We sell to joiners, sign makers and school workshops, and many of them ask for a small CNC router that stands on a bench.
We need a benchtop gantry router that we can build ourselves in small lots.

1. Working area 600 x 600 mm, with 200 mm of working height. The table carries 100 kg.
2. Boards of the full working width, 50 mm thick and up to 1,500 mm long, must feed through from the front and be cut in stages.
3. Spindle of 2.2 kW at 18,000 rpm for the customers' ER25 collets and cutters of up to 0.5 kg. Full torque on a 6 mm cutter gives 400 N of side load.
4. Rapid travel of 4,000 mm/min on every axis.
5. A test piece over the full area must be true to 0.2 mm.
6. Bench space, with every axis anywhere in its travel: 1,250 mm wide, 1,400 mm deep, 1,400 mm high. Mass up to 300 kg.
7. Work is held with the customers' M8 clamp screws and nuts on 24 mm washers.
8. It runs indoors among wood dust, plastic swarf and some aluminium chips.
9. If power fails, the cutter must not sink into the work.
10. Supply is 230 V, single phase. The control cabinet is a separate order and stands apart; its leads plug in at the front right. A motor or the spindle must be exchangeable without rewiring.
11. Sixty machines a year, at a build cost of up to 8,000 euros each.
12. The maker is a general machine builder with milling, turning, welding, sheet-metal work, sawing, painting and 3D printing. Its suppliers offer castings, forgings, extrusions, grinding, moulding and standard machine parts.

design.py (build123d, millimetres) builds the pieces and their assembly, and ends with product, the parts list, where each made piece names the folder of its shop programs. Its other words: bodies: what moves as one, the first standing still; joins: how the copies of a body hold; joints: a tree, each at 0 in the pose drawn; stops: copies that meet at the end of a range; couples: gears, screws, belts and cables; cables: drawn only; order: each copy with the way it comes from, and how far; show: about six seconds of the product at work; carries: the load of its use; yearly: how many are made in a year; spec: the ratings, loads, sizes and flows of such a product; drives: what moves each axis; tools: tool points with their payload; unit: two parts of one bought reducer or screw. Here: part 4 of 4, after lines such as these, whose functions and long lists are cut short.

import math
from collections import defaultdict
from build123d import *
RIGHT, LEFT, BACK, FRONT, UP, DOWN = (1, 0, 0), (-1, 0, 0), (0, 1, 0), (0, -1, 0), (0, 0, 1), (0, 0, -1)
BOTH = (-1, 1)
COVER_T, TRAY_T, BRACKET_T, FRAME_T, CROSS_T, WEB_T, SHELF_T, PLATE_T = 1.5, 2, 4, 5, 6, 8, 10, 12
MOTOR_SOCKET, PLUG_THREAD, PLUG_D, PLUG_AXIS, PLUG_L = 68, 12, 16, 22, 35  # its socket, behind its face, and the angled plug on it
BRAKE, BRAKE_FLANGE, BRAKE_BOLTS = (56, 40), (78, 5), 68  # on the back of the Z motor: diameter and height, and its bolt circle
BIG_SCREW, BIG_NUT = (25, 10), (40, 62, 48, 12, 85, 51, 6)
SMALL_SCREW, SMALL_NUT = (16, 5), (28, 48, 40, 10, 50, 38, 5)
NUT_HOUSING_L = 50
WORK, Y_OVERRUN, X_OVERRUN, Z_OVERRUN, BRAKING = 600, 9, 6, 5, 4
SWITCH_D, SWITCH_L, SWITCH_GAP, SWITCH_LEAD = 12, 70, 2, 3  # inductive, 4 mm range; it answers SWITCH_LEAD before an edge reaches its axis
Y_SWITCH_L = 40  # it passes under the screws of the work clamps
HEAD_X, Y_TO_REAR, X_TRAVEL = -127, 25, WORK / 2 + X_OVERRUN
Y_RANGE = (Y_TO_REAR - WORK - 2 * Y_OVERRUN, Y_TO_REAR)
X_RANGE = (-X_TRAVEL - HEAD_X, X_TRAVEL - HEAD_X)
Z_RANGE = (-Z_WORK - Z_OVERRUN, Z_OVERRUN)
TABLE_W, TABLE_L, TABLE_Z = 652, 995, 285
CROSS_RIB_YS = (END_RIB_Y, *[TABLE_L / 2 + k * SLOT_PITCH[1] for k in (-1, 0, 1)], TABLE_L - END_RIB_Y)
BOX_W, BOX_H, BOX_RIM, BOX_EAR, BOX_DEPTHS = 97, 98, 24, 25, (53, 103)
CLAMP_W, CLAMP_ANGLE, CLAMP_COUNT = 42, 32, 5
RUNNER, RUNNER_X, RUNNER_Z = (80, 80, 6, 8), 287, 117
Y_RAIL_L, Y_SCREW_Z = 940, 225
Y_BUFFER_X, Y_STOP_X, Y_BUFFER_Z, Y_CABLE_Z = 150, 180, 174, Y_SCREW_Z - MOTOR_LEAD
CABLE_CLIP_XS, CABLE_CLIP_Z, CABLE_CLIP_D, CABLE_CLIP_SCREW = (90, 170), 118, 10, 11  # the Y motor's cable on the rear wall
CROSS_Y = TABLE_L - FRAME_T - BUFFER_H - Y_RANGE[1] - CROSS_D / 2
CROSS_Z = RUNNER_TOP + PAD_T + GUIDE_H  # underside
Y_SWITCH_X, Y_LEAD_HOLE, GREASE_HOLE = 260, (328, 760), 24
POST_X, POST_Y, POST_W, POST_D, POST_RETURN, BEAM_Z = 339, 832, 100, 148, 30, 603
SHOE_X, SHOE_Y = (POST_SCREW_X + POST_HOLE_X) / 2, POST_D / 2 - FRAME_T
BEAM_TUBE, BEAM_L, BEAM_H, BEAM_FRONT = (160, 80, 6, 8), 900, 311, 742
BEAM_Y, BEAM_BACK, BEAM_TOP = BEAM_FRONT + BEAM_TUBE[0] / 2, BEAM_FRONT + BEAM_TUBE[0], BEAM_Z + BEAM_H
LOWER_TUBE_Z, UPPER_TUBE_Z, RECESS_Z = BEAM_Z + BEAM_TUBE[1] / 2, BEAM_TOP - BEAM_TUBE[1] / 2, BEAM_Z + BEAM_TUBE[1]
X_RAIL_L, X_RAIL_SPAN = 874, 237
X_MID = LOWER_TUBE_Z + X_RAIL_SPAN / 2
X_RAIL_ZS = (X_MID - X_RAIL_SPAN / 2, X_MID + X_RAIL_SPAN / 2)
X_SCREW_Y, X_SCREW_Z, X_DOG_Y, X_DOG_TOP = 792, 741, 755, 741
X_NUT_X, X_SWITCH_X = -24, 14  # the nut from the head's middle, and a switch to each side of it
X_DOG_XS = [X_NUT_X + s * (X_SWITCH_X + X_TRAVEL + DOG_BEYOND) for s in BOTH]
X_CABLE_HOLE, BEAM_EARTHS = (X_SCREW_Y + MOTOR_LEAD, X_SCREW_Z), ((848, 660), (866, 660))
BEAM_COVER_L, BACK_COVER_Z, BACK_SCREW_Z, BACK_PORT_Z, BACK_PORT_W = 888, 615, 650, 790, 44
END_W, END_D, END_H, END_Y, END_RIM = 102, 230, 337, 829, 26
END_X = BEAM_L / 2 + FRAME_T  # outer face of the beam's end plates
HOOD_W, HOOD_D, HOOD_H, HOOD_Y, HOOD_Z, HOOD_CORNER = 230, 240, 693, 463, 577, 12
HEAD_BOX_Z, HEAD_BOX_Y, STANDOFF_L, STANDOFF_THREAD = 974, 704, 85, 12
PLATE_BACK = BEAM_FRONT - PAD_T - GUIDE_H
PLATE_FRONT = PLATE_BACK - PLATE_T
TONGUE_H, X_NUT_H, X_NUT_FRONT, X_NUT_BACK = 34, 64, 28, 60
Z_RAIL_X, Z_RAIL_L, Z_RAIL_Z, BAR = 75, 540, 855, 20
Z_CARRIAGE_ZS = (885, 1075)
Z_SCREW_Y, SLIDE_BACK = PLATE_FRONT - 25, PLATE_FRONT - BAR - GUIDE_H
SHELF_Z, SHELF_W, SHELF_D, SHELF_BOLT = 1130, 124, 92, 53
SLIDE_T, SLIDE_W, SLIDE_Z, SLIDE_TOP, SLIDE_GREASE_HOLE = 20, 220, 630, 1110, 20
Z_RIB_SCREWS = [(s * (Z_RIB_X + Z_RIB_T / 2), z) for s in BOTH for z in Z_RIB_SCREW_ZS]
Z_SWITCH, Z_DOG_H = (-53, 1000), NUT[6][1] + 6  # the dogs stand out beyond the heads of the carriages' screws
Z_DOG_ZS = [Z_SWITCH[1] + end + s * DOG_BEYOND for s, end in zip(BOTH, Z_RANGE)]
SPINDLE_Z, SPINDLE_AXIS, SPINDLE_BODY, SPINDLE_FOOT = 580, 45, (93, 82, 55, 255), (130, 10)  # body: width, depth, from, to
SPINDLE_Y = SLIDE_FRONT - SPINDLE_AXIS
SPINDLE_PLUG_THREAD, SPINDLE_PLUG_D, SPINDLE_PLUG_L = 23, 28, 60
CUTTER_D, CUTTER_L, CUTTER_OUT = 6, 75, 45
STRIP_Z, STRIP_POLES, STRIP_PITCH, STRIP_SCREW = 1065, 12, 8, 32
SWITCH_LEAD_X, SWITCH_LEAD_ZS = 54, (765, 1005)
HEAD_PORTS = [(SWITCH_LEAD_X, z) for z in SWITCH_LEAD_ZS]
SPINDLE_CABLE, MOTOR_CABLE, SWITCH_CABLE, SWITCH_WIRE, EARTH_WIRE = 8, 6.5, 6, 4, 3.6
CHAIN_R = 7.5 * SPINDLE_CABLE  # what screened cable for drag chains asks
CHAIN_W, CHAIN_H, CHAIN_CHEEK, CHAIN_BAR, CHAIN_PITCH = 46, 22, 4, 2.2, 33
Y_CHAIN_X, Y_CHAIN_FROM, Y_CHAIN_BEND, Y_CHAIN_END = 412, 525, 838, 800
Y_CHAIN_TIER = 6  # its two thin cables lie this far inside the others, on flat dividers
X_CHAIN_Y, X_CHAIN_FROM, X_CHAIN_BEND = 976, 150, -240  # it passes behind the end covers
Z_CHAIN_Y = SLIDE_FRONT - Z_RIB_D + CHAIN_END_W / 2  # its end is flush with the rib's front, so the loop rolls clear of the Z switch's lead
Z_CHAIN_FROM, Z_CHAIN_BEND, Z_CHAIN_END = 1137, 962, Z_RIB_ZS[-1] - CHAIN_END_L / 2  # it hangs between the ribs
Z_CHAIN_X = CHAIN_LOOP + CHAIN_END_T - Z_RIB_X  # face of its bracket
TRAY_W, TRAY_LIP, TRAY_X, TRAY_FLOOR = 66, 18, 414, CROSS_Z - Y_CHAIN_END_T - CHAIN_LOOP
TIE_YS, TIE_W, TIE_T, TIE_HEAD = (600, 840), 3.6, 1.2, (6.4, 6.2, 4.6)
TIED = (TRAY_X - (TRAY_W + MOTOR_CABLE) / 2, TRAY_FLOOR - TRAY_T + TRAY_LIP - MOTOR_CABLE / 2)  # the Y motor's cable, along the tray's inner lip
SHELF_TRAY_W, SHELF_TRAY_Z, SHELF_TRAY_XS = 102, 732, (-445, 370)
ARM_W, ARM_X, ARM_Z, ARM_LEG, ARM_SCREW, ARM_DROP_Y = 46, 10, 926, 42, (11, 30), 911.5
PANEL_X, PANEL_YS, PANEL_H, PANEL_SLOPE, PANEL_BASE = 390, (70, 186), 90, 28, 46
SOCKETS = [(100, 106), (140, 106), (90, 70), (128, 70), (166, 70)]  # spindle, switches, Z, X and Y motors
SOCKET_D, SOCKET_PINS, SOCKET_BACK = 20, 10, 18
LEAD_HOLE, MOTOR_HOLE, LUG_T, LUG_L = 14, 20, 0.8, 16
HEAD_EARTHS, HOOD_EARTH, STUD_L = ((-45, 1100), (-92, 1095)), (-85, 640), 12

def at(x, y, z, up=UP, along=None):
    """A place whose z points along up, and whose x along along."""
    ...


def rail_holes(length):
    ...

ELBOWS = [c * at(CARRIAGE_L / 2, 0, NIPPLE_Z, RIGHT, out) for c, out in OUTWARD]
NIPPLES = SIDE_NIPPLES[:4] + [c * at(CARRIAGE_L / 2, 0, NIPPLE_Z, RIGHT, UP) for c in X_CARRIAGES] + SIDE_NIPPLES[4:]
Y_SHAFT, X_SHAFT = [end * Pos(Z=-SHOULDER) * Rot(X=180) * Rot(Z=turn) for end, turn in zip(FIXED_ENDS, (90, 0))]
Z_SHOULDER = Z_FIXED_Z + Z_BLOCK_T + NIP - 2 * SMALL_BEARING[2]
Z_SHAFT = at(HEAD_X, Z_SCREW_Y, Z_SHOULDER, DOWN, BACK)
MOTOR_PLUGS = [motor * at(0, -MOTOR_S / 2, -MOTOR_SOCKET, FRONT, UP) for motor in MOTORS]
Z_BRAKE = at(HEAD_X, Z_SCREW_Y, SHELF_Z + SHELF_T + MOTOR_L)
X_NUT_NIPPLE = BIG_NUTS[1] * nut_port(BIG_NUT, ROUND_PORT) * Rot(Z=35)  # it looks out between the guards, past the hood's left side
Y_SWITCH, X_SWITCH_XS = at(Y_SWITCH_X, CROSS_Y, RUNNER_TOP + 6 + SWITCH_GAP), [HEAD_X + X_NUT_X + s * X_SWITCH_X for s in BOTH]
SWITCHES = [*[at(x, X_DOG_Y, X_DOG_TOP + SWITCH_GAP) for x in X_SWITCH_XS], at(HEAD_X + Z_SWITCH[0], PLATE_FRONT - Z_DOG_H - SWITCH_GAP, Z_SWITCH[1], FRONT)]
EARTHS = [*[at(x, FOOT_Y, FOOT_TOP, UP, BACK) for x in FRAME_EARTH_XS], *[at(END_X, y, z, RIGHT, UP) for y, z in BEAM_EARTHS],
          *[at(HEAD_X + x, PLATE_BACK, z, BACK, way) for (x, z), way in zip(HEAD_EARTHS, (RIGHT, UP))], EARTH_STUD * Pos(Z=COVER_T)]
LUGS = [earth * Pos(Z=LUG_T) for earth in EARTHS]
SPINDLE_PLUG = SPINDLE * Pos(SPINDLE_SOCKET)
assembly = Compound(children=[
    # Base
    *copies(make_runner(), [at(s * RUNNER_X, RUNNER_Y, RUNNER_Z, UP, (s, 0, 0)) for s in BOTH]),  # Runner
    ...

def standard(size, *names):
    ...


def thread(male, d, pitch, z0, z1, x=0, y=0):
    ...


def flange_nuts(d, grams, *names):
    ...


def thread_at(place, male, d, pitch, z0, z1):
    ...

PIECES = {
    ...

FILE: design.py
    **standard("ISO4762 M4x12", "Z cap screw", "Chain screw", "Brake screw"),
    **standard("ISO4762 M4x16", "Z chain end screw"),
    **standard("ISO4762 M5x8", "Plate screw", "Earth screw", "Cable clip screw"),
    **standard("ISO4762 M5x10", "Backing screw"),
    **standard("ISO4762 M5x12", "Clip screw", "Chain bracket screw"),
    **standard("ISO4762 M5x16", "Cap screw"),
    **standard("ISO4762 M5x20", "Y rail screw", "X rail screw", "Z nut screw"),
    **standard("ISO4762 M5x40", "Z rail screw"),
    **standard("ISO4762 M6x12", "Lip screw", "Y switch dog", "Tray screw", "Panel screw", "Arm screw", "Head box screw"),
    **standard("ISO4762 M6x16", "Y carriage screw", "Tongue screw", "Z motor screw", "Z switch dog"),
    **standard("ISO4762 M6x20", "X carriage screw", "Shelf screw"),
    **standard("ISO4762 M6x25", "Ball nut screw", "Motor screw", "Rib screw"),
    **standard("ISO4762 M6x30", "Z carriage screw", "Slide screw"),
    **standard("ISO4762 M6x40", "Housing screw"),
    **standard("ISO4762 M6x60", "X switch dog"),
    **standard("ISO4762 M8x20", "Y housing screw", "Shoe screw", "Upright screw", "Bracket screw", "Gusset screw"),
    **standard("ISO4762 M8x25", "Spindle screw"),
    **standard("ISO4762 M8x40", "Block screw"),
    **standard(f"STUD M5x{STUD_L}", "Earth stud"),
    **standard("ISO4032 M5", "Earth nut"),
    **standard("ISO4032 M6", "Lip nut", "Dog nut"),
    **standard("ISO4032 M12", "Foot nut"),
    **standard("ISO4035 M12x1", "Switch nut"),
    **flange_nuts(4, 1.5, "Chain nut"),
    **flange_nuts(5, 2.1, "Backing nut"),
    **flange_nuts(6, 3.8, "Housing nut", "Motor nut", "Panel nut"),
    **flange_nuts(8, 7.9, "Shoe nut", "Upright nut", "Bracket nut", "Gusset nut"),
}

# Threads that are cut for parts with a lock nut
PIECES["Crossmember"]["threads"] = [thread(False, SWITCH_D, 1, 0, CROSS_T, Y_SWITCH_X)]
PIECES["Z slide"]["threads"] = [thread(False, SWITCH_D, 1, 0, SLIDE_T, Z_SWITCH[0], Z_SWITCH[1] - SLIDE_Z)]
PIECES["Head plate"]["threads"] = [thread(False, 6, 1, 0, PLATE_T, Z_SWITCH[0], z - X_MID) for z in Z_DOG_ZS]
PIECES["Lower beam tube"]["threads"] = [thread(False, 6, 1, BEAM_TUBE[1] / 2, BEAM_TUBE[1] / 2 - BEAM_TUBE[2], x, X_DOG_Y - BEAM_Y) for x in X_DOG_XS]
PIECES["X nut bracket"]["threads"] = [thread_at(at(X_DOG_Y - X_SCREW_Y, X_MID - X_SCREW_Z, NUT_HOUSING_L / 2 + s * X_SWITCH_X, BACK), False, SWITCH_D, 1, TONGUE_H / 2, -TONGUE_H / 2) for s in BOTH]


# Order of assembly. Each step also says which body its copies move with.
# Welded groups are machined and coated before anything is screwed to them, and the cables are laid before the covers go on; neither is a step here

BODIES = defaultdict(list, base=[])


def named(piece, first=1, last=None):
    return [f"{piece}-{k}" for k in range(first, (last or first) + 1)]


def put(body, copies, way=None, travel=40, **more):
    BODIES[body] += copies
    return {"put": copies, **({"from": way, "travel": travel} if way else {}), **more}


def together(way, travel, **parts):
    """One bought unit, whose parts move with different bodies."""
    return {**put("base", [], way, travel), "put": [copy for body, copies in parts.items() for copy in put(body, copies)["put"]]}


def group(name, way, travel, *steps):
    return [{"group": name, "steps": list(steps)}, {"put": [f"@{name}"], **({"from": way, "travel": travel} if way else {})}]


def unit(number, *pieces):
    return [f"{piece}-{number}" for piece in pieces]


def way_of(place):
    return tuple(round(v, 4) for v in Plane(place).z_dir)


def carriage(body, number, way, travel, elbow=None):
    """It is pushed on over the end of its rail, with its grease fittings screwed in."""
    fittings = [put(body, named("Grease elbow", elbow), way_of(ELBOWS[elbow - 1]), 15)] if elbow else []
    return group(f"carriage {number}", way, travel, put(body, unit(number, "Carriage", "Carriage seals")), *fittings, put(body, named("Grease nipple", number), way_of(NIPPLES[number - 1]), 15))


def earth(body, n):
    copies = unit(n, "Toothed washer", "Ring terminal") + (unit(n, "Earth screw") if n < len(EARTHS) else ["Earth nut-1"])
    return [put(body, [copy], way_of(EARTHS[n - 1]), 20) for copy in copies]


def rings(piece, number, outer, inner, way, travel):
    return together(way, travel, **{outer: named(f"{piece} outer ring", number), inner: named(f"{piece} inner ring", number)})


def fixed_end(n, frame, rotor, out):
    inward = tuple(-v for v in out)
    return [*group(f"fixed bearing {n}", out, 70, put(frame, named("Bearing housing", n)), *[rings("Fixed bearing", k, frame, rotor, inward, 40) for k in (2 * n - 1, 2 * n)],
                   put(frame, named("Bearing cap", n), inward), put(frame, named("Cap screw", 4 * n - 3, 4 * n), inward)),
            put(frame, named("Housing screw", 4 * n - 3, 4 * n), out, 50), put(frame, named("Housing nut", 4 * n - 3, 4 * n), inward, 15),
            put(rotor, named("Bearing spacer", n), out), put(rotor, named("Lock nut", n), out)]


def motor(n, frame, rotor, key, hub, out, across):
    return [put(rotor, [key], tuple(round(v) for v in across), 20), put(rotor, [hub], out, 80), put(rotor, named("Coupling spider", n), out, 80),
            *group(f"motor {n}", out, 80, together(None, 0, **{frame: unit(n, "Motor caps", "Motor stator"), rotor: named("Motor shaft", n)}),
                   put(rotor, named("Motor hub", n), tuple(-v for v in out))),
            put(frame, named("Motor plug", n), way_of(MOTOR_PLUGS[n - 1]), 20)]


def x_rail(n):
    """The carriages are pushed along to reach the screws that they cover."""
    count, first = len(rail_holes(X_RAIL_L)), 4 + 2 * n - 1
    screws = dict(zip(named("X rail screw", count * (n - 1) + 1, count * n), rail_holes(X_RAIL_L)))
    covered = [name for name, x in screws.items() if abs(x - HEAD_X) < HOOD_W / 2 + 20]
    aside = {copy: [WORK / 2, 0, 0] for k in (first, first + 1) for copy in unit(k, "Carriage", "Carriage seals", "Grease nipple")}
    return [*group(f"X guide {n}", FRONT, 80, put("gantry", named("X rail", n)), *carriage("head", first, LEFT, 320), *carriage("head", first + 1, RIGHT, 560)),
            put("gantry", [name for name in screws if name not in covered], FRONT), put("gantry", covered, FRONT, aside=aside)]


SIDES = ((1, LEFT, RIGHT), (2, RIGHT, LEFT))  # number, outward, inward
ORDER = [
    put("base", named("Runner", 1, 2)),
    put("base", ["Runner plug-1", "Runner plug-3"], FRONT), put("base", ["Runner plug-2", "Runner plug-4"], BACK), put("base", named("Y rail pad", 1, 2), UP),
    put("base", named("Y rail", 1, 2), UP), put("base", named("Y rail screw", 1, 2 * len(rail_holes(Y_RAIL_L))), UP),
    put("base", named("Y switch dog", 1, 2), UP),
    *[step for k in (1, 2, 3, 4) for step in carriage("gantry", k, BACK, 340, k)],
    *group("crossmember", UP, 60,
           put("gantry", ["Crossmember-1"]), put("gantry", ["Y nut housing-1"], UP), put("gantry", named("Y housing screw", 1, 4), DOWN),
           put("gantry", named("Stop post", 1, 4), FRONT), put("gantry", named("Buffer", 1, 2), FRONT), put("gantry", named("Buffer", 3, 4), BACK),
           put("gantry", named("Hard stop", 5, 6), FRONT), put("gantry", named("Hard stop", 7, 8), BACK),
           put("gantry", named("Shoe", 1, 4), UP), put("gantry", named("Shoe screw", 1, 4), UP), put("gantry", named("Shoe nut", 1, 4), DOWN)),
    put("gantry", named("Y carriage screw", 1, 16), UP),
    put("gantry", ["Y limit switch-1"], UP), put("gantry", ["Switch nut-4"], UP, 50), put("gantry", ["Switch lead grommet-1"], UP),
    *group("table", UP, 260,
           put("base", ["Table-1"]), put("base", named("Edge rib", 1, 2), DOWN, 200), put("base", named("Cross rib", 1, len(CROSS_RIB_YS)), DOWN, 200),
           put("base", named("Foot plate", 1, 4), DOWN), put("base", ["Bearing hanger-1"], DOWN, 200),
           put("base", ["Y bearing block-1"], DOWN, 200), put("base", named("Hanger screw", 1, 2), FRONT),
           put("base", named("Cable clip", 1, 2), FRONT), put("base", named("Cable clip screw", 1, 2), FRONT)),
    put("base", ["Motor lead grommet-1"], BACK), put("base", named("Runner screw", 1, 4), FRONT),
    put("base", named("Runner shim", 1, 2), DOWN, 70), put("base", named("Runner screw", 5, 8), BACK),
    *[step for k in range(1, 5) for step in group(f"foot {k}", DOWN, 60, put("base", unit(k, "Levelling foot", "Foot pad")), put("base", named("Foot nut", k), UP, 50))],
    put("base", named("Foot nut", 5, 8), UP, 30),
    # Y drive. The nut is run to each end before the support there is tightened, as on X.
    together(FRONT, 1000, **{"Y screw": ["Y ball screw-1"], "gantry": ["Y ball nut-1"]}), put("gantry", named("Ball nut screw", 1, 6), FRONT), put("gantry", ["Long nipple-1"], DOWN),
    *fixed_end(1, "base", "Y screw", FRONT),
    rings("Y floating", 1, "base", "Y screw", BACK, 130), put("Y screw", ["Y circlip-1"], BACK, 120),
    *motor(1, "base", "Y screw", "Screw key-1", "Screw hub-1", BACK, Plane(Y_SHAFT).y_dir),
    put("base", named("Motor screw", 1, 4), BACK, 100), put("base", named("Motor nut", 1, 4), FRONT, 12),
    *[step for n in (1, 2, 3) for step in earth("base", n)],
    *group("Y chain", RIGHT, 100, put("base", ["Y chain tray-1"]), together(UP, 40, base=["Y chain run-1"], gantry=["Y chain loop-1"]),
           put("base", named("Chain screw", 1, 2), UP), put("base", named("Chain nut", 1, 2), DOWN),
           *group("socket panel", UP, 100, put("base", ["Socket panel-1"]),
                  put("base", ["Spindle socket-1", "Switch socket-1", *named("Motor socket", 1, 3)], LEFT), put("base", named("Socket nut", 1, len(SOCKETS)), RIGHT)),
           put("base", named("Panel screw", 1, 2), UP), put("base", named("Panel nut", 1, 2), DOWN)),
    put("base", named("Cable tie", 1, len(TIE_YS)), in_place="tied"),
    put("base", named("Tray screw", 1, 4), UP, 80), put("gantry", named("Chain end screw", 1, 2), UP),

    # Gantry
    put("gantry", named("Upright", 1, 2), UP, 60), put("gantry", named("Upright screw", 1, 2), FRONT), put("gantry", named("Upright screw", 3, 4), BACK, 30),
    put("gantry", named("Upright nut", 1, 2), BACK, 15), put("gantry", named("Upright nut", 3, 4), FRONT, 15),
    put("gantry", ["Left foot bracket-1", "Right foot bracket-1"], FRONT), put("gantry", named("Bracket screw", 1, 2), UP, 25), put("gantry", named("Bracket screw", 3, 6), FRONT),
    put("gantry", named("Bracket nut", 1, 2), path=[[0, 0, -35], [0, -120, 0]]), put("gantry", named("Bracket nut", 3, 6), BACK, 15),
    *group("beam", UP, 80,
           put("gantry", ["Lower beam tube-1"]), put("gantry", ["Nut plate-1"], LEFT, 240), put("gantry", ["Nut plate-2"], RIGHT, 240), put("gantry", named("Beam web", 1, 2), UP),
           put("gantry", ["Left beam end-1"], LEFT), put("gantry", ["Right beam end-1"], RIGHT), put("gantry", ["Upper beam tube-1"], UP, 100), put("gantry", named("X rail pad", 1, 2), FRONT),
           put("gantry", named("Shoe", 5, 8), DOWN), put("gantry", named("Shoe screw", 5, 8), DOWN),
           put("gantry", ["Beam grommet-1"], DOWN, 60), put("gantry", ["Beam grommet-2"], path=[[0, 0, 30], [0, 120, 0]]), put("gantry", ["Motor lead grommet-2"], RIGHT, 60),
           put("gantry", ["Buffer-5", "Hard stop-1"], RIGHT), put("gantry", ["Buffer-6", "Hard stop-2"], LEFT),
           *[step for k in (1, 2) for step in group(f"dog {k}", UP, 20, put("gantry", named("X switch dog", k)), put("gantry", named("Dog nut", k), DOWN, 20))]),
    put("gantry", named("Upright screw", 5, 6), FRONT), put("gantry", named("Upright screw", 7, 8), BACK),
    *[step for n, out, inward in SIDES for step in (
        *[put("gantry", named("Upright nut", k + n), path=[[0, y, 0], [0, 0, -60], [150 * out[0], 0, 0]]) for k, y in ((4, 45), (6, -45))],
        put("gantry", named("Gusset", 2 * n - 1, 2 * n), inward, 60), put("gantry", named("Gusset screw", 4 * n - 3, 4 * n), DOWN, 160), put("gantry", named("Gusset screw", 4 * n + 5, 4 * n + 8), inward, 160),
        put("gantry", named("Gusset nut", 4 * n - 3, 4 * n), out, 15), put("gantry", named("Direction plate", n), inward), put("gantry", named("Plate screw", 4 * n - 3, 4 * n), inward))],
    # X drive and guides
    *group("X nut bracket", FRONT, 160, put("head", ["X nut bracket-1"]), put("head", named("Limit switch", 1, 2), UP, 60), put("head", named("Switch nut", 1, 2), UP, 50)),
    together(LEFT, 900, **{"X screw": ["X ball screw-1"], "head": ["X ball nut-1"]}), put("head", named("Ball nut screw", 7, 12), LEFT), put("head", ["X nut nipple-1"], way_of(X_NUT_NIPPLE), 15),
    *fixed_end(2, "gantry", "X screw", LEFT),
    *motor(2, "gantry", "X screw", "Screw key-2", "Screw hub-2", RIGHT, Plane(X_SHAFT).y_dir),
    put("gantry", named("Motor screw", 5, 8), RIGHT, 100), put("gantry", named("Motor nut", 5, 8), LEFT, 15),
    *earth("gantry", 4), *earth("gantry", 5),
    put("gantry", named("Screw guard", 1, 2), FRONT), put("gantry", named("Guard screw", 1, 8), FRONT),
    *x_rail(1), *x_rail(2),
    # Head and Z axis
    put("head", ["Head plate-1"], FRONT), put("head", named("X carriage screw", 1, 16), FRONT), put("head", named("Tongue screw", 1, 4), FRONT),
    put("head", named("Head grommet", 1, len(HEAD_PORTS)), FRONT), put("head", named("Hood clip", 1, 6), FRONT), put("head", named("Clip screw", 1, 12), FRONT),
    put("head", named("Rail bar", 1, 2), FRONT), put("head", named("Z rail", 1, 2), FRONT), put("head", named("Z rail screw", 1, 2 * len(rail_holes(Z_RAIL_L))), FRONT, 60),
    *[step for k in (9, 10, 11, 12) for step in carriage("slide", k, UP, 320, k - 4)],
    *[step for k in (1, 2) for step in group(f"Z dog {k}", FRONT, 20, put("head", named("Z switch dog", k)), put("head", named("Dog nut", k + 2), BACK, 20))],
    *group("Z drive", FRONT, 80,
           together(None, 0, **{"Z screw": ["Z ball screw-1"], "slide": ["Z ball nut-1"]}), put("slide", ["Z nut housing-1"], UP, 140), put("slide", named("Z nut screw", 1, 6), DOWN),
           put("slide", ["Buffer-7", "Hard stop-3"], DOWN), put("slide", ["Buffer-8", "Hard stop-4"], UP), put("slide", ["Long nipple-2"], FRONT),
           *group("Z fixed bearing", UP, 80, put("head", ["Z fixed block-1"]), *[rings("Z bearing", k, "head", "Z screw", UP, 30) for k in (1, 2)],
                  put("head", ["Z bearing cap-1"], UP), put("head", named("Z cap screw", 1, 4), UP)),
           put("Z screw", ["Z bearing spacer-1"], UP, 50), put("Z screw", ["Z lock nut-1"], UP),
           put("head", ["Z floating block-1"], DOWN), rings("Z floating", 1, "head", "Z screw", DOWN, 30), put("Z screw", ["Z circlip-1"], DOWN, 20)),
    put("head", named("Block screw", 1, 4), FRONT, 70),
    put("head", ["Motor shelf-1"], UP, 120), put("head", named("Shelf screw", 1, 2), UP),
    *motor(3, "head", "Z screw", "Z screw key-1", "Z screw hub-1", UP, Plane(Z_SHAFT).y_dir), put("head", named("Z motor screw", 1, 4), UP, 100),
    put("head", ["Z brake-1"], UP), put("head", named("Brake screw", 1, 4), UP),
    *group("slide", FRONT, 60, put("slide", ["Z slide-1"]), put("slide", named("Z rib", 1, 2), FRONT), put("slide", named("Rib screw", 1, len(Z_RIB_SCREWS)), BACK)),
    put("slide", named("Z carriage screw", 1, 16), FRONT), put("slide", named("Slide screw", 1, 4), FRONT), put("slide", ["Limit switch-3"], FRONT, 80), put("slide", ["Switch nut-3"], FRONT, 30),
    together(FRONT, 60, slide=["Spindle motor-1", "Spindle cowl-1"], spindle=["Spindle shaft-1"]), put("slide", named("Spindle screw", 1, 6), FRONT),
    put("spindle", ["Collet-1"], DOWN, 50), put("spindle", ["Cutter-1"], DOWN, 50), put("spindle", ["Collet nut-1"], DOWN, 70),
    # Cable ways and covers
    *group("Z chain", FRONT, 160, put("head", ["Z chain bracket-1"]), together(LEFT, 40, head=["Z chain run-1"], slide=["Z chain loop-1"]),
           put("head", named("Chain screw", 5, 6), LEFT), put("head", named("Chain nut", 5, 6), RIGHT)),
    put("head", named("Chain bracket screw", 1, 2), FRONT), put("slide", named("Z chain end screw", 1, 2), LEFT), put("slide", ["Spindle plug-1"], UP, 20),
    *group("beam cover", BACK, 180, put("gantry", ["Beam cover-1"]), put("gantry", ["Port trim-1"], RIGHT, 100)), put("gantry", named("Beam cover screw", 1, 4), UP),
    put("gantry", ["X chain tray-1"], BACK), put("gantry", named("Beam cover screw", 5, 8), BACK),
    together(UP, 40, gantry=["X chain run-1"], head=["X chain loop-1"]), put("gantry", named("Chain screw", 3, 4), UP), put("gantry", named("Chain nut", 3, 4), DOWN),
    put("head", ["Chain arm-1"], UP, 60), put("head", named("Arm screw", 1, 2), BACK), put("head", named("Chain end screw", 3, 4), UP),
    put("head", ["Terminal strip-1"], BACK), put("head", named("Strip screw", 1, 2), BACK), put("head", named("Standoff", 1, 4), BACK),
    *group("hood", FRONT, 260, put("head", ["Hood-1"]), put("head", ["Earth stud-1"], UP, 20), put("head", ["Hood side-1"], RIGHT), *earth("head", 8),
           put("head", ["Hood backing-1"], BACK, 260), put("head", named("Backing screw", 1, 4), FRONT), put("head", named("Backing nut", 1, 4), BACK, 260)),
    put("head", named("Hood screw", 1, 3), LEFT), put("head", named("Hood screw", 4, 6), RIGHT),
    *earth("head", 6), *earth("head", 7), put("head", ["Head box-1"], BACK, 100), put("head", named("Head box screw", 1, 4), BACK),
    put("gantry", ["Upright cover-1"], path=[[-5, 0, 0], [0, -200, 0]]),
    {"group": "right upright cover", "steps": [put("gantry", ["Upright cover-2"]), put("gantry", ["Arch trim-1"], DOWN, 60)]}, {"put": ["@right upright cover"], "path": [[5, 0, 0], [0, -200, 0]]},
    *[step for n, out, _ in SIDES for step in (put("gantry", named("Cover screw", 4 * n + 5, 4 * n + 8), out), put("gantry", named("End cover", n), out, 120))],
    put("gantry", named("Cover screw", 17, 20), FRONT), put("gantry", named("Cover screw", 21, 24), BACK),
    put("base", ["Bearing cover-1"], FRONT, 70), put("base", named("Cover screw", 1, 4), FRONT),
    put("base", ["Motor cover-1"], BACK, 120), put("base", named("Cover screw", 5, 8), BACK),
    put("base", named("Lip screw", 1, 2), LEFT), put("base", named("Lip nut", 1, 2), RIGHT, 7.5),
    *[put("base", unit(k, "Short clamp", "Long clamp"), UP) for k in range(1, CLAMP_COUNT + 1)],
    put("base", named("Clamp screw", 1, 4), UP, 50),
    *[put("base", named("Clamp nut", 2 * n - 1, 2 * n), path=[[0, 0, -70], [100 * inward[0], 0, 0], [0, 0, -160]]) for n, _, inward in SIDES],
]

# Tack and stitch welds (MAG; the hood's seam TIG), the couplings' clamp hubs, the collet, the circlips, the earth stud, the edge trims and the cable ties
JOINS = [
    *[[f"Runner plug-{k}", f"Runner-{(k + 1) // 2}", "weld"] for k in range(1, 5)],
    *[[copy, "Table-1", "weld"] for copy in named("Edge rib", 1, 2) + named("Cross rib", 1, len(CROSS_RIB_YS)) + named("Foot plate", 1, 4)],
    *[[f"{level} beam tube-1", f"{side} beam end-1", "weld"] for level in ("Lower", "Upper") for side in ("Left", "Right")],
    ["Bearing hanger-1", f"Cross rib-{len(CROSS_RIB_YS)}", "weld"],
    *[[copy, "Lower beam tube-1", "weld"] for copy in named("Nut plate", 1, 2)],
    *[[copy, f"{level} beam tube-1", "weld"] for level in ("Lower", "Upper") for copy in named("Beam web", 1, 2)],
    *[[f"Y rail pad-{k}", f"Runner-{k}", "weld"] for k in (1, 2)],
    ["X rail pad-1", "Lower beam tube-1", "weld"], ["X rail pad-2", "Upper beam tube-1", "weld"],
    ["Hood side-1", "Hood-1", "weld"], ["Earth stud-1", "Hood-1", "press"],
    *[[f"Motor hub-{k}", f"Motor shaft-{k}", "clamp"] for k in (1, 2, 3)],
    *[[hub, f"{axis} ball screw-1", "clamp"] for axis, hub in zip("YXZ", ("Screw hub-1", "Screw hub-2", "Z screw hub-1"))],
    ["Collet-1", "Cutter-1", "clamp"],  # closed by its nut and the shaft's taper, not by a screw across a slit
    *[[f"{axis} circlip-1", f"{axis} ball screw-1", "snap"] for axis in "YZ"],
    ["Arch trim-1", "Upright cover-2", "glue"], ["Port trim-1", "Beam cover-1", "glue"],
    *[[copy, "Y chain tray-1", "tie"] for copy in named("Cable tie", 1, len(TIE_YS))],
]

# Electrics. The control cabinet stands apart, and its leads plug into the five sockets; the three kinds of insert can't be mixed up. In the cabinet
#   230 V, 25 A mains through a breaker and a residual current device, and a contactor that the emergency stop button drops
#   inverter 2.2 kW, 220 V 8 A, with motor overload trip, behind the contactor -> spindle socket -> 4 x 1 mm2 screened, with the earth core -> spindle plug
#   24 V 2 A fused supply, the USB motion board's three limit inputs, the contactor's coil and the brake's relay -> switch socket -> 3 x 0.25 mm2 screened to the Y switch,
#     and 6 x 0.25 mm2 screened to the strip in the head box -> the two X switches in series, the Z switch, the spindle's thermal switch on the same 24 V core, and the Z brake
#   48 V 12.5 A fused supply, behind the contactor, and three drivers set to 5.5 A -> motor sockets -> 4 x 0.75 mm2 each -> plugs of the Z, X and Y motors
# The stop button, the thermal switch and the inverter's fault relay lie in series with the contactor's coil. Any of them stops spindle and feed together,
# and an auxiliary contact halts the motion board; nothing runs again until the reset button is pressed.
# The steppers run open loop. Without power the Z brake holds the 180 N of the slide with up to 2,790 N at the nut, and a relay shorts the Z windings.
# An auxiliary contact of the contactor feeds the brake through a relay that closes 1 s late and opens at once, so the Z driver holds before the brake lets go.
# Earth: one conductor to each terminal, on bare metal. The socket's earth pin and the spindle's earth core go to the frame; 2.5 mm2 goes on from frame to beam, head plate and hood,
#   in the chains as a green and yellow core in a grey sheath.
# In the chains dividers keep the cables apart; in Y the two thin ones have a second tier. They are tied to both end brackets of each and to the chain arm; these ties aren't drawn

def lane(corners, across, u, v):
    """The corners of a cable that keeps its place (u, v) in a bundle; across is the way of u at the start."""
    points = [Vector(corner[1:]) for corner in corners]
    ways = [(b - a).normalized() for a, b in zip(points, points[1:])]
    offset, shifted = Vector(across) * u + Vector(across).cross(ways[0]) * v, []
    for corner, point, before, after in zip(corners, points, [ways[0], *ways], [*ways, ways[-1]]):
        mitre = before + after
        on_mitre = offset - before * (offset.dot(mitre) / before.dot(mitre))
        offset = on_mitre - after * on_mitre.dot(after)
        shifted.append((corner[0], *(point + on_mitre)))
    return shifted


def cable(d, *corners, finish="#a9adb2 plastic", widest=CHAIN_R):
    """Rounds each corner (body, x, y, z) as widely as its neighbours allow."""
    points = [Vector(corner[1:]) for corner in corners]
    legs = [b - a for a, b in zip(points, points[1:])]
    turns = [0, *[math.tan(math.radians(a.get_angle(b)) / 2) for a, b in zip(legs, legs[1:])], 0]
    room = [leg.length / max(a + b, 1e-6) for leg, a, b in zip(legs, turns, turns[1:])]
    through = [(corners[0][0], points[0], legs[0])]
    for k in range(1, len(legs)):
        back = turns[k] * min(room[k - 1], room[k], widest)
        through += [(corners[k][0], points[k] + leg.normalized() * s * back, leg) for s, leg in zip(BOTH, legs[k - 1:k + 1])]
    through.append((corners[-1][0], points[-1], legs[-1]))
    kept = [stop for stop, last in zip(through, [None, *through]) if not last or (stop[1] - last[1]).length > 0.5]
    return {"d": d, "finish": finish, "through": [[body, [round(v, 1) for v in point], [round(v, 3) for v in way.normalized()]] for body, point, way in kept]}


def on(body, *points, x=0):
    return [(body, px + x, py, pz) for px, py, pz in points]


def from_socket(number, x):
    y, z = SOCKETS[number - 1]
    return on("base", (PANEL_X - SOCKET_BACK, y, z), (x, y, z))


def layer(*names):
    """The places of these cables across a chain, with even gaps."""
    inside, sizes = CHAIN_W - 2 * CHAIN_CHEEK, [BUNDLE[name][0] for name in names]
    gap = (inside - sum(sizes)) / (len(sizes) + 1)
    return {name: sum(sizes[:k]) + sizes[k] / 2 + (k + 1) * gap - inside / 2 for k, name in enumerate(names)}


BUNDLE = {"spindle": (SPINDLE_CABLE, -4.5, 0), "Z motor": (MOTOR_CABLE, 2, -3.4), "X motor": (MOTOR_CABLE, 2, 3.4), "switches": (SWITCH_CABLE, 7.6, 0),
          "earth": (EARTH_WIRE, -2.8, 5.7), "Y switch": (SWITCH_WIRE, 7.6, 5.2), "Z switch": (SWITCH_WIRE,), "thermal": (SWITCH_WIRE,)}  # diameter, and place outside the chains
Y_LAYER, Y_TIER = layer("spindle", "Z motor", "X motor", "switches"), {"earth": "Z motor", "Y switch": "switches"}  # a thin cable, and the one that it lies over
X_LAYER, Z_LAYER = layer("switches", "Z motor", "spindle", "earth"), layer("spindle", "thermal", "Z switch")
Y_RUN, X_RUN, Z_RUN = TRAY_FLOOR + CHAIN_H / 2, SHELF_TRAY_Z + CHAIN_H / 2, Z_CHAIN_X - CHAIN_H / 2
Y_LOOP, X_LOOP, Z_LOOP, ARM_RUN = Y_RUN + 2 * CHAIN_R, X_RUN + 2 * CHAIN_R, Z_RUN - 2 * CHAIN_R, ARM_Z + 19
ARCH_X, ARCH_Y, ARCH_Z = 459, 745, 226  # the bundle goes round the end of the crossmember and into the upright, with bends that its cables bear
TO_TRAY = on("base", (343, 205, 88), (343, 262, 88), (379, 332, 96), (472, 350, 98), (460, 438, 84))
TO_BEAM = on("gantry", (ARCH_X, ARCH_Y, Y_LOOP), (ARCH_X, POST_Y - 10, Y_LOOP), (ARCH_X, POST_Y, ARCH_Z), (SHOE_X, POST_Y, ARCH_Z), (SHOE_X, POST_Y, RECESS_Z + 10))
TO_SHELF = on("gantry", (SHOE_X, POST_Y, BACK_PORT_Z), (SHOE_X, X_CHAIN_Y, BACK_PORT_Z), (290, X_CHAIN_Y, X_RUN + 12))
TO_HEAD_BOX = on("head", (ARM_X + 48, X_CHAIN_Y, ARM_RUN), (ARM_X, BEAM_BACK, ARM_RUN), (ARM_X, 755, ARM_RUN), (ARM_X, 755, HEAD_BOX_Z + 26), x=HEAD_X)


def to_gantry(name):
    x, inward = Y_CHAIN_X + Y_LAYER[Y_TIER.get(name, name)], Y_CHAIN_TIER if name in Y_TIER else 0
    run, turn, loop = Y_RUN + inward, Y_CHAIN_BEND + CHAIN_R - inward, Y_LOOP - inward
    return [*lane(TO_TRAY, RIGHT, *BUNDLE[name][1:]), *on("base", (x, Y_CHAIN_FROM - 40, run), (x, Y_CHAIN_FROM + 5, run)),
            *on("gantry", (x, turn, run), (x, turn, loop), (x, ARCH_Y, loop))]


def to_beam(name, *further):
    return to_gantry(name) + lane([*TO_BEAM, *further], RIGHT, *BUNDLE[name][1:])


def from_shelf(name):
    y, turn = X_CHAIN_Y + X_LAYER[name], X_CHAIN_BEND - CHAIN_R
    return [*on("gantry", (X_CHAIN_FROM + 60, y, X_RUN), (X_CHAIN_FROM - 15, y, X_RUN)), *on("head", (turn, y, X_RUN), (turn, y, X_LOOP), (HEAD_X + ARM_X + 48, y, X_LOOP)),
            *lane(TO_HEAD_BOX, UP, *BUNDLE[name][1:])]


def to_head(name):
    return to_beam(name, *TO_SHELF) + from_shelf(name)


def to_slide(name, behind, over, out):
    """Up behind the Z motor's shelf, through the head plate's notch, and round the Z chain to the height out."""
    y, turn = Z_CHAIN_Y + Z_LAYER[name], Z_CHAIN_BEND - CHAIN_R
    return [*on("head", (Z_RUN, behind, SHELF_Z - 10), (Z_RUN, behind, over), (Z_RUN, y, over), (Z_RUN, y, Z_CHAIN_FROM - 15), x=HEAD_X),
            *on("slide", (Z_RUN, y, turn), (Z_LOOP, y, turn), (Z_LOOP, y, out), x=HEAD_X)]


def mouth(body, place, along, offset, straight):
    """The last two corners of a cable that runs straight into a part."""
    return on(body, *[(place * Pos(Vector(offset) + Vector(along) * length)).position for length in (straight, 0)])


def motor_plug(body, number, straight):
    return mouth(body, MOTOR_PLUGS[number - 1], RIGHT, (PLUG_L, 0, PLUG_AXIS), straight)


def lug(body, number, straight=14):
    return mouth(body, LUGS[number - 1], RIGHT, (LUG_L, 0, 2.5), straight)


def strip(x, side, straight):
    return mouth("head", Pos(HEAD_X + x, PLATE_BACK + 4, STRIP_Z), (0, 0, side), (0, 0, 8 * side), straight)


def x_switch_lead(number, side, pole):
    """Over the nut's bracket, and up the front of the head plate, clear of the upper X rail."""
    way = on("head", (HEAD_X, X_DOG_Y, X_SWITCH_TOP), (HEAD_X + SWITCH_LEAD_X, X_DOG_Y, X_SWITCH_TOP), (HEAD_X + SWITCH_LEAD_X, X_DOG_Y, SWITCH_LEAD_ZS[0]),
             *[(HEAD_X + SWITCH_LEAD_X, PLATE_FRONT - 14, z) for z in SWITCH_LEAD_ZS], (HEAD_X + SWITCH_LEAD_X, PLATE_BACK + 18, SWITCH_LEAD_ZS[1]))
    start = mouth("head", SWITCHES[number - 1], UP, (0, 0, SWITCH_L), X_SWITCH_TOP - X_DOG_TOP - SWITCH_GAP - SWITCH_L + 2 * side)[::-1]
    return cable(SWITCH_WIRE, *start, *lane(way, UP, 2 * side, 0)[1:], *strip(pole, -1, 15), finish=BLACK, widest=12.5)


BLACK, GREEN_YELLOW, X_SWITCH_TOP = "black rubber", "green-yellow plastic", 828
CLIPPED = (TABLE_L - FRAME_T - CABLE_CLIP_D / 2, CABLE_CLIP_Z - CABLE_CLIP_SCREW)
THROUGH_END = [[(x, X_CABLE_HOLE[0] + s * 3, X_SCREW_Z - 5) for x in (END_X - 20, END_X + 4, END_X + 27)] for s in BOTH]

CABLES = [
    # Spindle, and its thermal switch
    cable(SPINDLE_CABLE, *from_socket(1, 338), *to_head("spindle"), *to_slide("spindle", 760, 1205, 1175), *mouth("slide", SPINDLE_PLUG, UP, (0, -2.5, SPINDLE_PLUG_L), 270)),
    cable(SWITCH_WIRE, *strip(36, 1, 14)[::-1], *to_slide("thermal", 742, 1192, 1160), *mouth("slide", SPINDLE_PLUG, UP, (0, 4.5, SPINDLE_PLUG_L), 255), finish=BLACK),
    # Z, X and Y motors
    cable(MOTOR_CABLE, *from_socket(3, 335), *to_head("Z motor"), *motor_plug("head", 3, 40)),
    cable(MOTOR_CABLE, *from_socket(4, 343), *to_beam("X motor"), *on("gantry", (SHOE_X + 12, *X_CABLE_HOLE)), *motor_plug("gantry", 2, 40)),
    cable(MOTOR_CABLE, *from_socket(5, 351), *on("base", (351, 205, 56), (TIED[0], 245, TIED[1]), (TIED[0], 915, TIED[1]), (225, 935, 62), (210, *CLIPPED), (55, *CLIPPED), (0, 962, 112), (0, 962, Y_CABLE_Z)),
          *motor_plug("base", 1, 40)),
    # Switches
    cable(SWITCH_CABLE, *from_socket(2, 350), *to_head("switches"), *on("head", (20, 755, 1030), x=HEAD_X), *strip(20, -1, 27)),
    cable(SWITCH_WIRE, *from_socket(2, 357), *to_gantry("Y switch"), *on("gantry", (Y_LEAD_HOLE[0] + 30, ARCH_Y, Y_LOOP - Y_CHAIN_TIER), (*Y_LEAD_HOLE, Y_LOOP - Y_CHAIN_TIER), (*Y_LEAD_HOLE, 217)),
          *mouth("gantry", Y_SWITCH, UP, (0, 0, Y_SWITCH_L), 12.2)),
    x_switch_lead(1, 1, 44), x_switch_lead(2, -1, 36),
    cable(SWITCH_WIRE, *strip(44, 1, 14)[::-1], *to_slide("Z switch", 732, 1182, 1150), *on("slide", (-40, 600, 1150), (-40, 600, 1040), x=HEAD_X),
          *mouth("slide", SWITCHES[2], UP, (0, 0, SWITCH_L), 13), finish=BLACK),
    # Z brake
    cable(SWITCH_WIRE, *strip(28, 1, 14)[::-1], *on("head", (28, 727, SHELF_Z - 5), (28, 727, 1242), x=HEAD_X), *mouth("head", Z_BRAKE, BACK, (0, BRAKE[0] / 2, 22), 27), finish=BLACK),
    # Earth
    cable(EARTH_WIRE, *from_socket(1, 356), *lug("base", 1), finish=GREEN_YELLOW),
    cable(EARTH_WIRE, *from_socket(1, 359), *on("base", (359, 76, 108)), *lug("base", 2, 12), finish=GREEN_YELLOW),
    cable(EARTH_WIRE, *lug("base", 3, 10)[::-1], *on("base", (345, 82, 88)), *to_beam("earth"), *on("gantry", (SHOE_X + 12, *THROUGH_END[0][0][1:]), *THROUGH_END[0]), *lug("gantry", 4)),
    cable(EARTH_WIRE, *lug("gantry", 5)[::-1], *on("gantry", *THROUGH_END[1][::-1], (SHOE_X + 8, X_CABLE_HOLE[0], X_SCREW_Z - 5), (SHOE_X + 8, X_CABLE_HOLE[0], BACK_PORT_Z + 8), (SHOE_X + 8, X_CHAIN_Y + 10, BACK_PORT_Z + 8)),
          *from_shelf("earth"), *on("head", (ARM_X, 730, HEAD_EARTHS[0][1]), x=HEAD_X), *lug("head", 6, 18)),
    cable(EARTH_WIRE, *lug("head", 7)[::-1], *on("head", (-75, 735, 1160), (-55, 735, HOOD_Z + HOOD_H - 15), x=HEAD_X), *lug("head", 8), finish=GREEN_YELLOW),
]

RAPID, HOLDING, SHAFT_POWER = 4000 / 60, 4.5, 94  # mm a second; N m; W that a stepper gives at speed on 48 V


def screw_drive(joint, number, lead, brake=False):
    """Thrust through a ball screw of 90%: rated at the rapid speed, peak at stall."""
    rated, stall = round(0.9 * SHAFT_POWER * 1000 / RAPID, -1), round(2 * math.pi * 0.9 * HOLDING * 1000 / lead, -1)
    return {"joint": joint, "by": unit(number, "Motor caps", "Motor shaft"), "rated": rated, "peak": stall, "speed": round(RAPID, 1), "brake": brake}


product = {
    "name": "Benchtop gantry CNC router 600 x 600",
    "yearly": 60,
    "pieces": PIECES,
    "bodies": BODIES,
    "joins": JOINS,
    "joints": [  # ranges from buffer to buffer; the controller keeps to 600 x 600 x 240 inside them
        {"name": "Y", "type": "slide", "on": "base", "moves": "gantry", "at": [RUNNER_X, CROSS_Y, CROSS_Z], "axis": BACK, "range": Y_RANGE},
        {"name": "X", "type": "slide", "on": "gantry", "moves": "head", "at": [HEAD_X, PLATE_BACK, X_RAIL_ZS[0]], "axis": RIGHT, "range": X_RANGE},
        {"name": "Z", "type": "slide", "on": "head", "moves": "slide", "at": [HEAD_X + Z_RAIL_X, SLIDE_BACK, Z_CARRIAGE_ZS[0]], "axis": UP, "range": Z_RANGE},
        {"name": "spindle", "type": "hinge", "on": "slide", "moves": "spindle", "at": [HEAD_X, SPINDLE_Y, SPINDLE_Z + SPINDLE_BODY[2]], "axis": DOWN},
        {"name": "Y screw", "type": "hinge", "on": "base", "moves": "Y screw", "at": [0, 0, Y_SCREW_Z], "axis": BACK},
        {"name": "X screw", "type": "hinge", "on": "gantry", "moves": "X screw", "at": [-END_X, X_SCREW_Y, X_SCREW_Z], "axis": RIGHT},
        {"name": "Z screw", "type": "hinge", "on": "head", "moves": "Z screw", "at": [HEAD_X, Z_SCREW_Y, Z_SHOULDER], "axis": UP},
    ],
    "couples": [{"follows": f"{axis} screw", "drive": axis, "ratio": -360 / lead, "between": [f"{axis} ball screw-1", f"{axis} ball nut-1"], "unit": True}
                for axis, lead in zip("YXZ", (BIG_SCREW[1], BIG_SCREW[1], SMALL_SCREW[1]))],
    "stops": [
        {"joint": "Y", "at": Y_RANGE[0], "between": ["Buffer-1", "Table-1"]},
        {"joint": "Y", "at": Y_RANGE[1], "between": ["Buffer-3", "Table-1"]},
        {"joint": "X", "at": X_RANGE[0], "between": ["X nut bracket-1", "Buffer-5"]},
        {"joint": "X", "at": X_RANGE[1], "between": ["X nut bracket-1", "Buffer-6"]},
        {"joint": "Z", "at": Z_RANGE[0], "between": ["Buffer-7", "Z floating block-1"]},
        {"joint": "Z", "at": Z_RANGE[1], "between": ["Buffer-8", "Z fixed block-1"]},
    ],
    "drives": [
        screw_drive("Y", 1, BIG_SCREW[1]), screw_drive("X", 2, BIG_SCREW[1]), screw_drive("Z", 3, SMALL_SCREW[1], brake=True),
        {"joint": "spindle", "by": ["Spindle motor-1", "Spindle shaft-1"], "rated": 1.17, "peak": 1.75, "speed": 18000 * 6, "brake": False},  # peak: the inverter's 150%
    ],
    "tools": [{"on": "Collet nut-1", "at": [HEAD_X, SPINDLE_Y, SPINDLE_Z - CUTTER_OUT], "payload_kg": 0.5}],
    "cables": CABLES,
    "order": ORDER,
    "show": [
        {"move": {"Y": -60, "X": -50, "Z": -150, "spindle": 1440}, "seconds": 1},
        {"move": {"Z": -238, "spindle": 2880}, "seconds": 0.5},
        {"move": {"X": 305, "spindle": 5040}, "seconds": 1, "steady": True},
        {"move": {"Y": -440, "spindle": 7200}, "seconds": 1, "steady": True},
        {"move": {"X": -50, "spindle": 9360}, "seconds": 1, "steady": True},
        {"move": {"Y": -60, "spindle": 11520}, "seconds": 1, "steady": True},
        {"move": {"Y": 0, "X": 0, "Z": 0, "spindle": 12960}, "seconds": 1},
    ],
    "carries": [{"on": ["Table-1"], "newtons": 1000}],
    "spec": {"size": [2 * (END_X + END_W), TABLE_L + sum(BOX_DEPTHS), HOOD_Z + HOOD_H], "grams": 262000, "volts": 230, "watts": 2200,
             "loads": [{"on": "Collet nut-1", "newtons": 400, "way": FRONT}]},
}
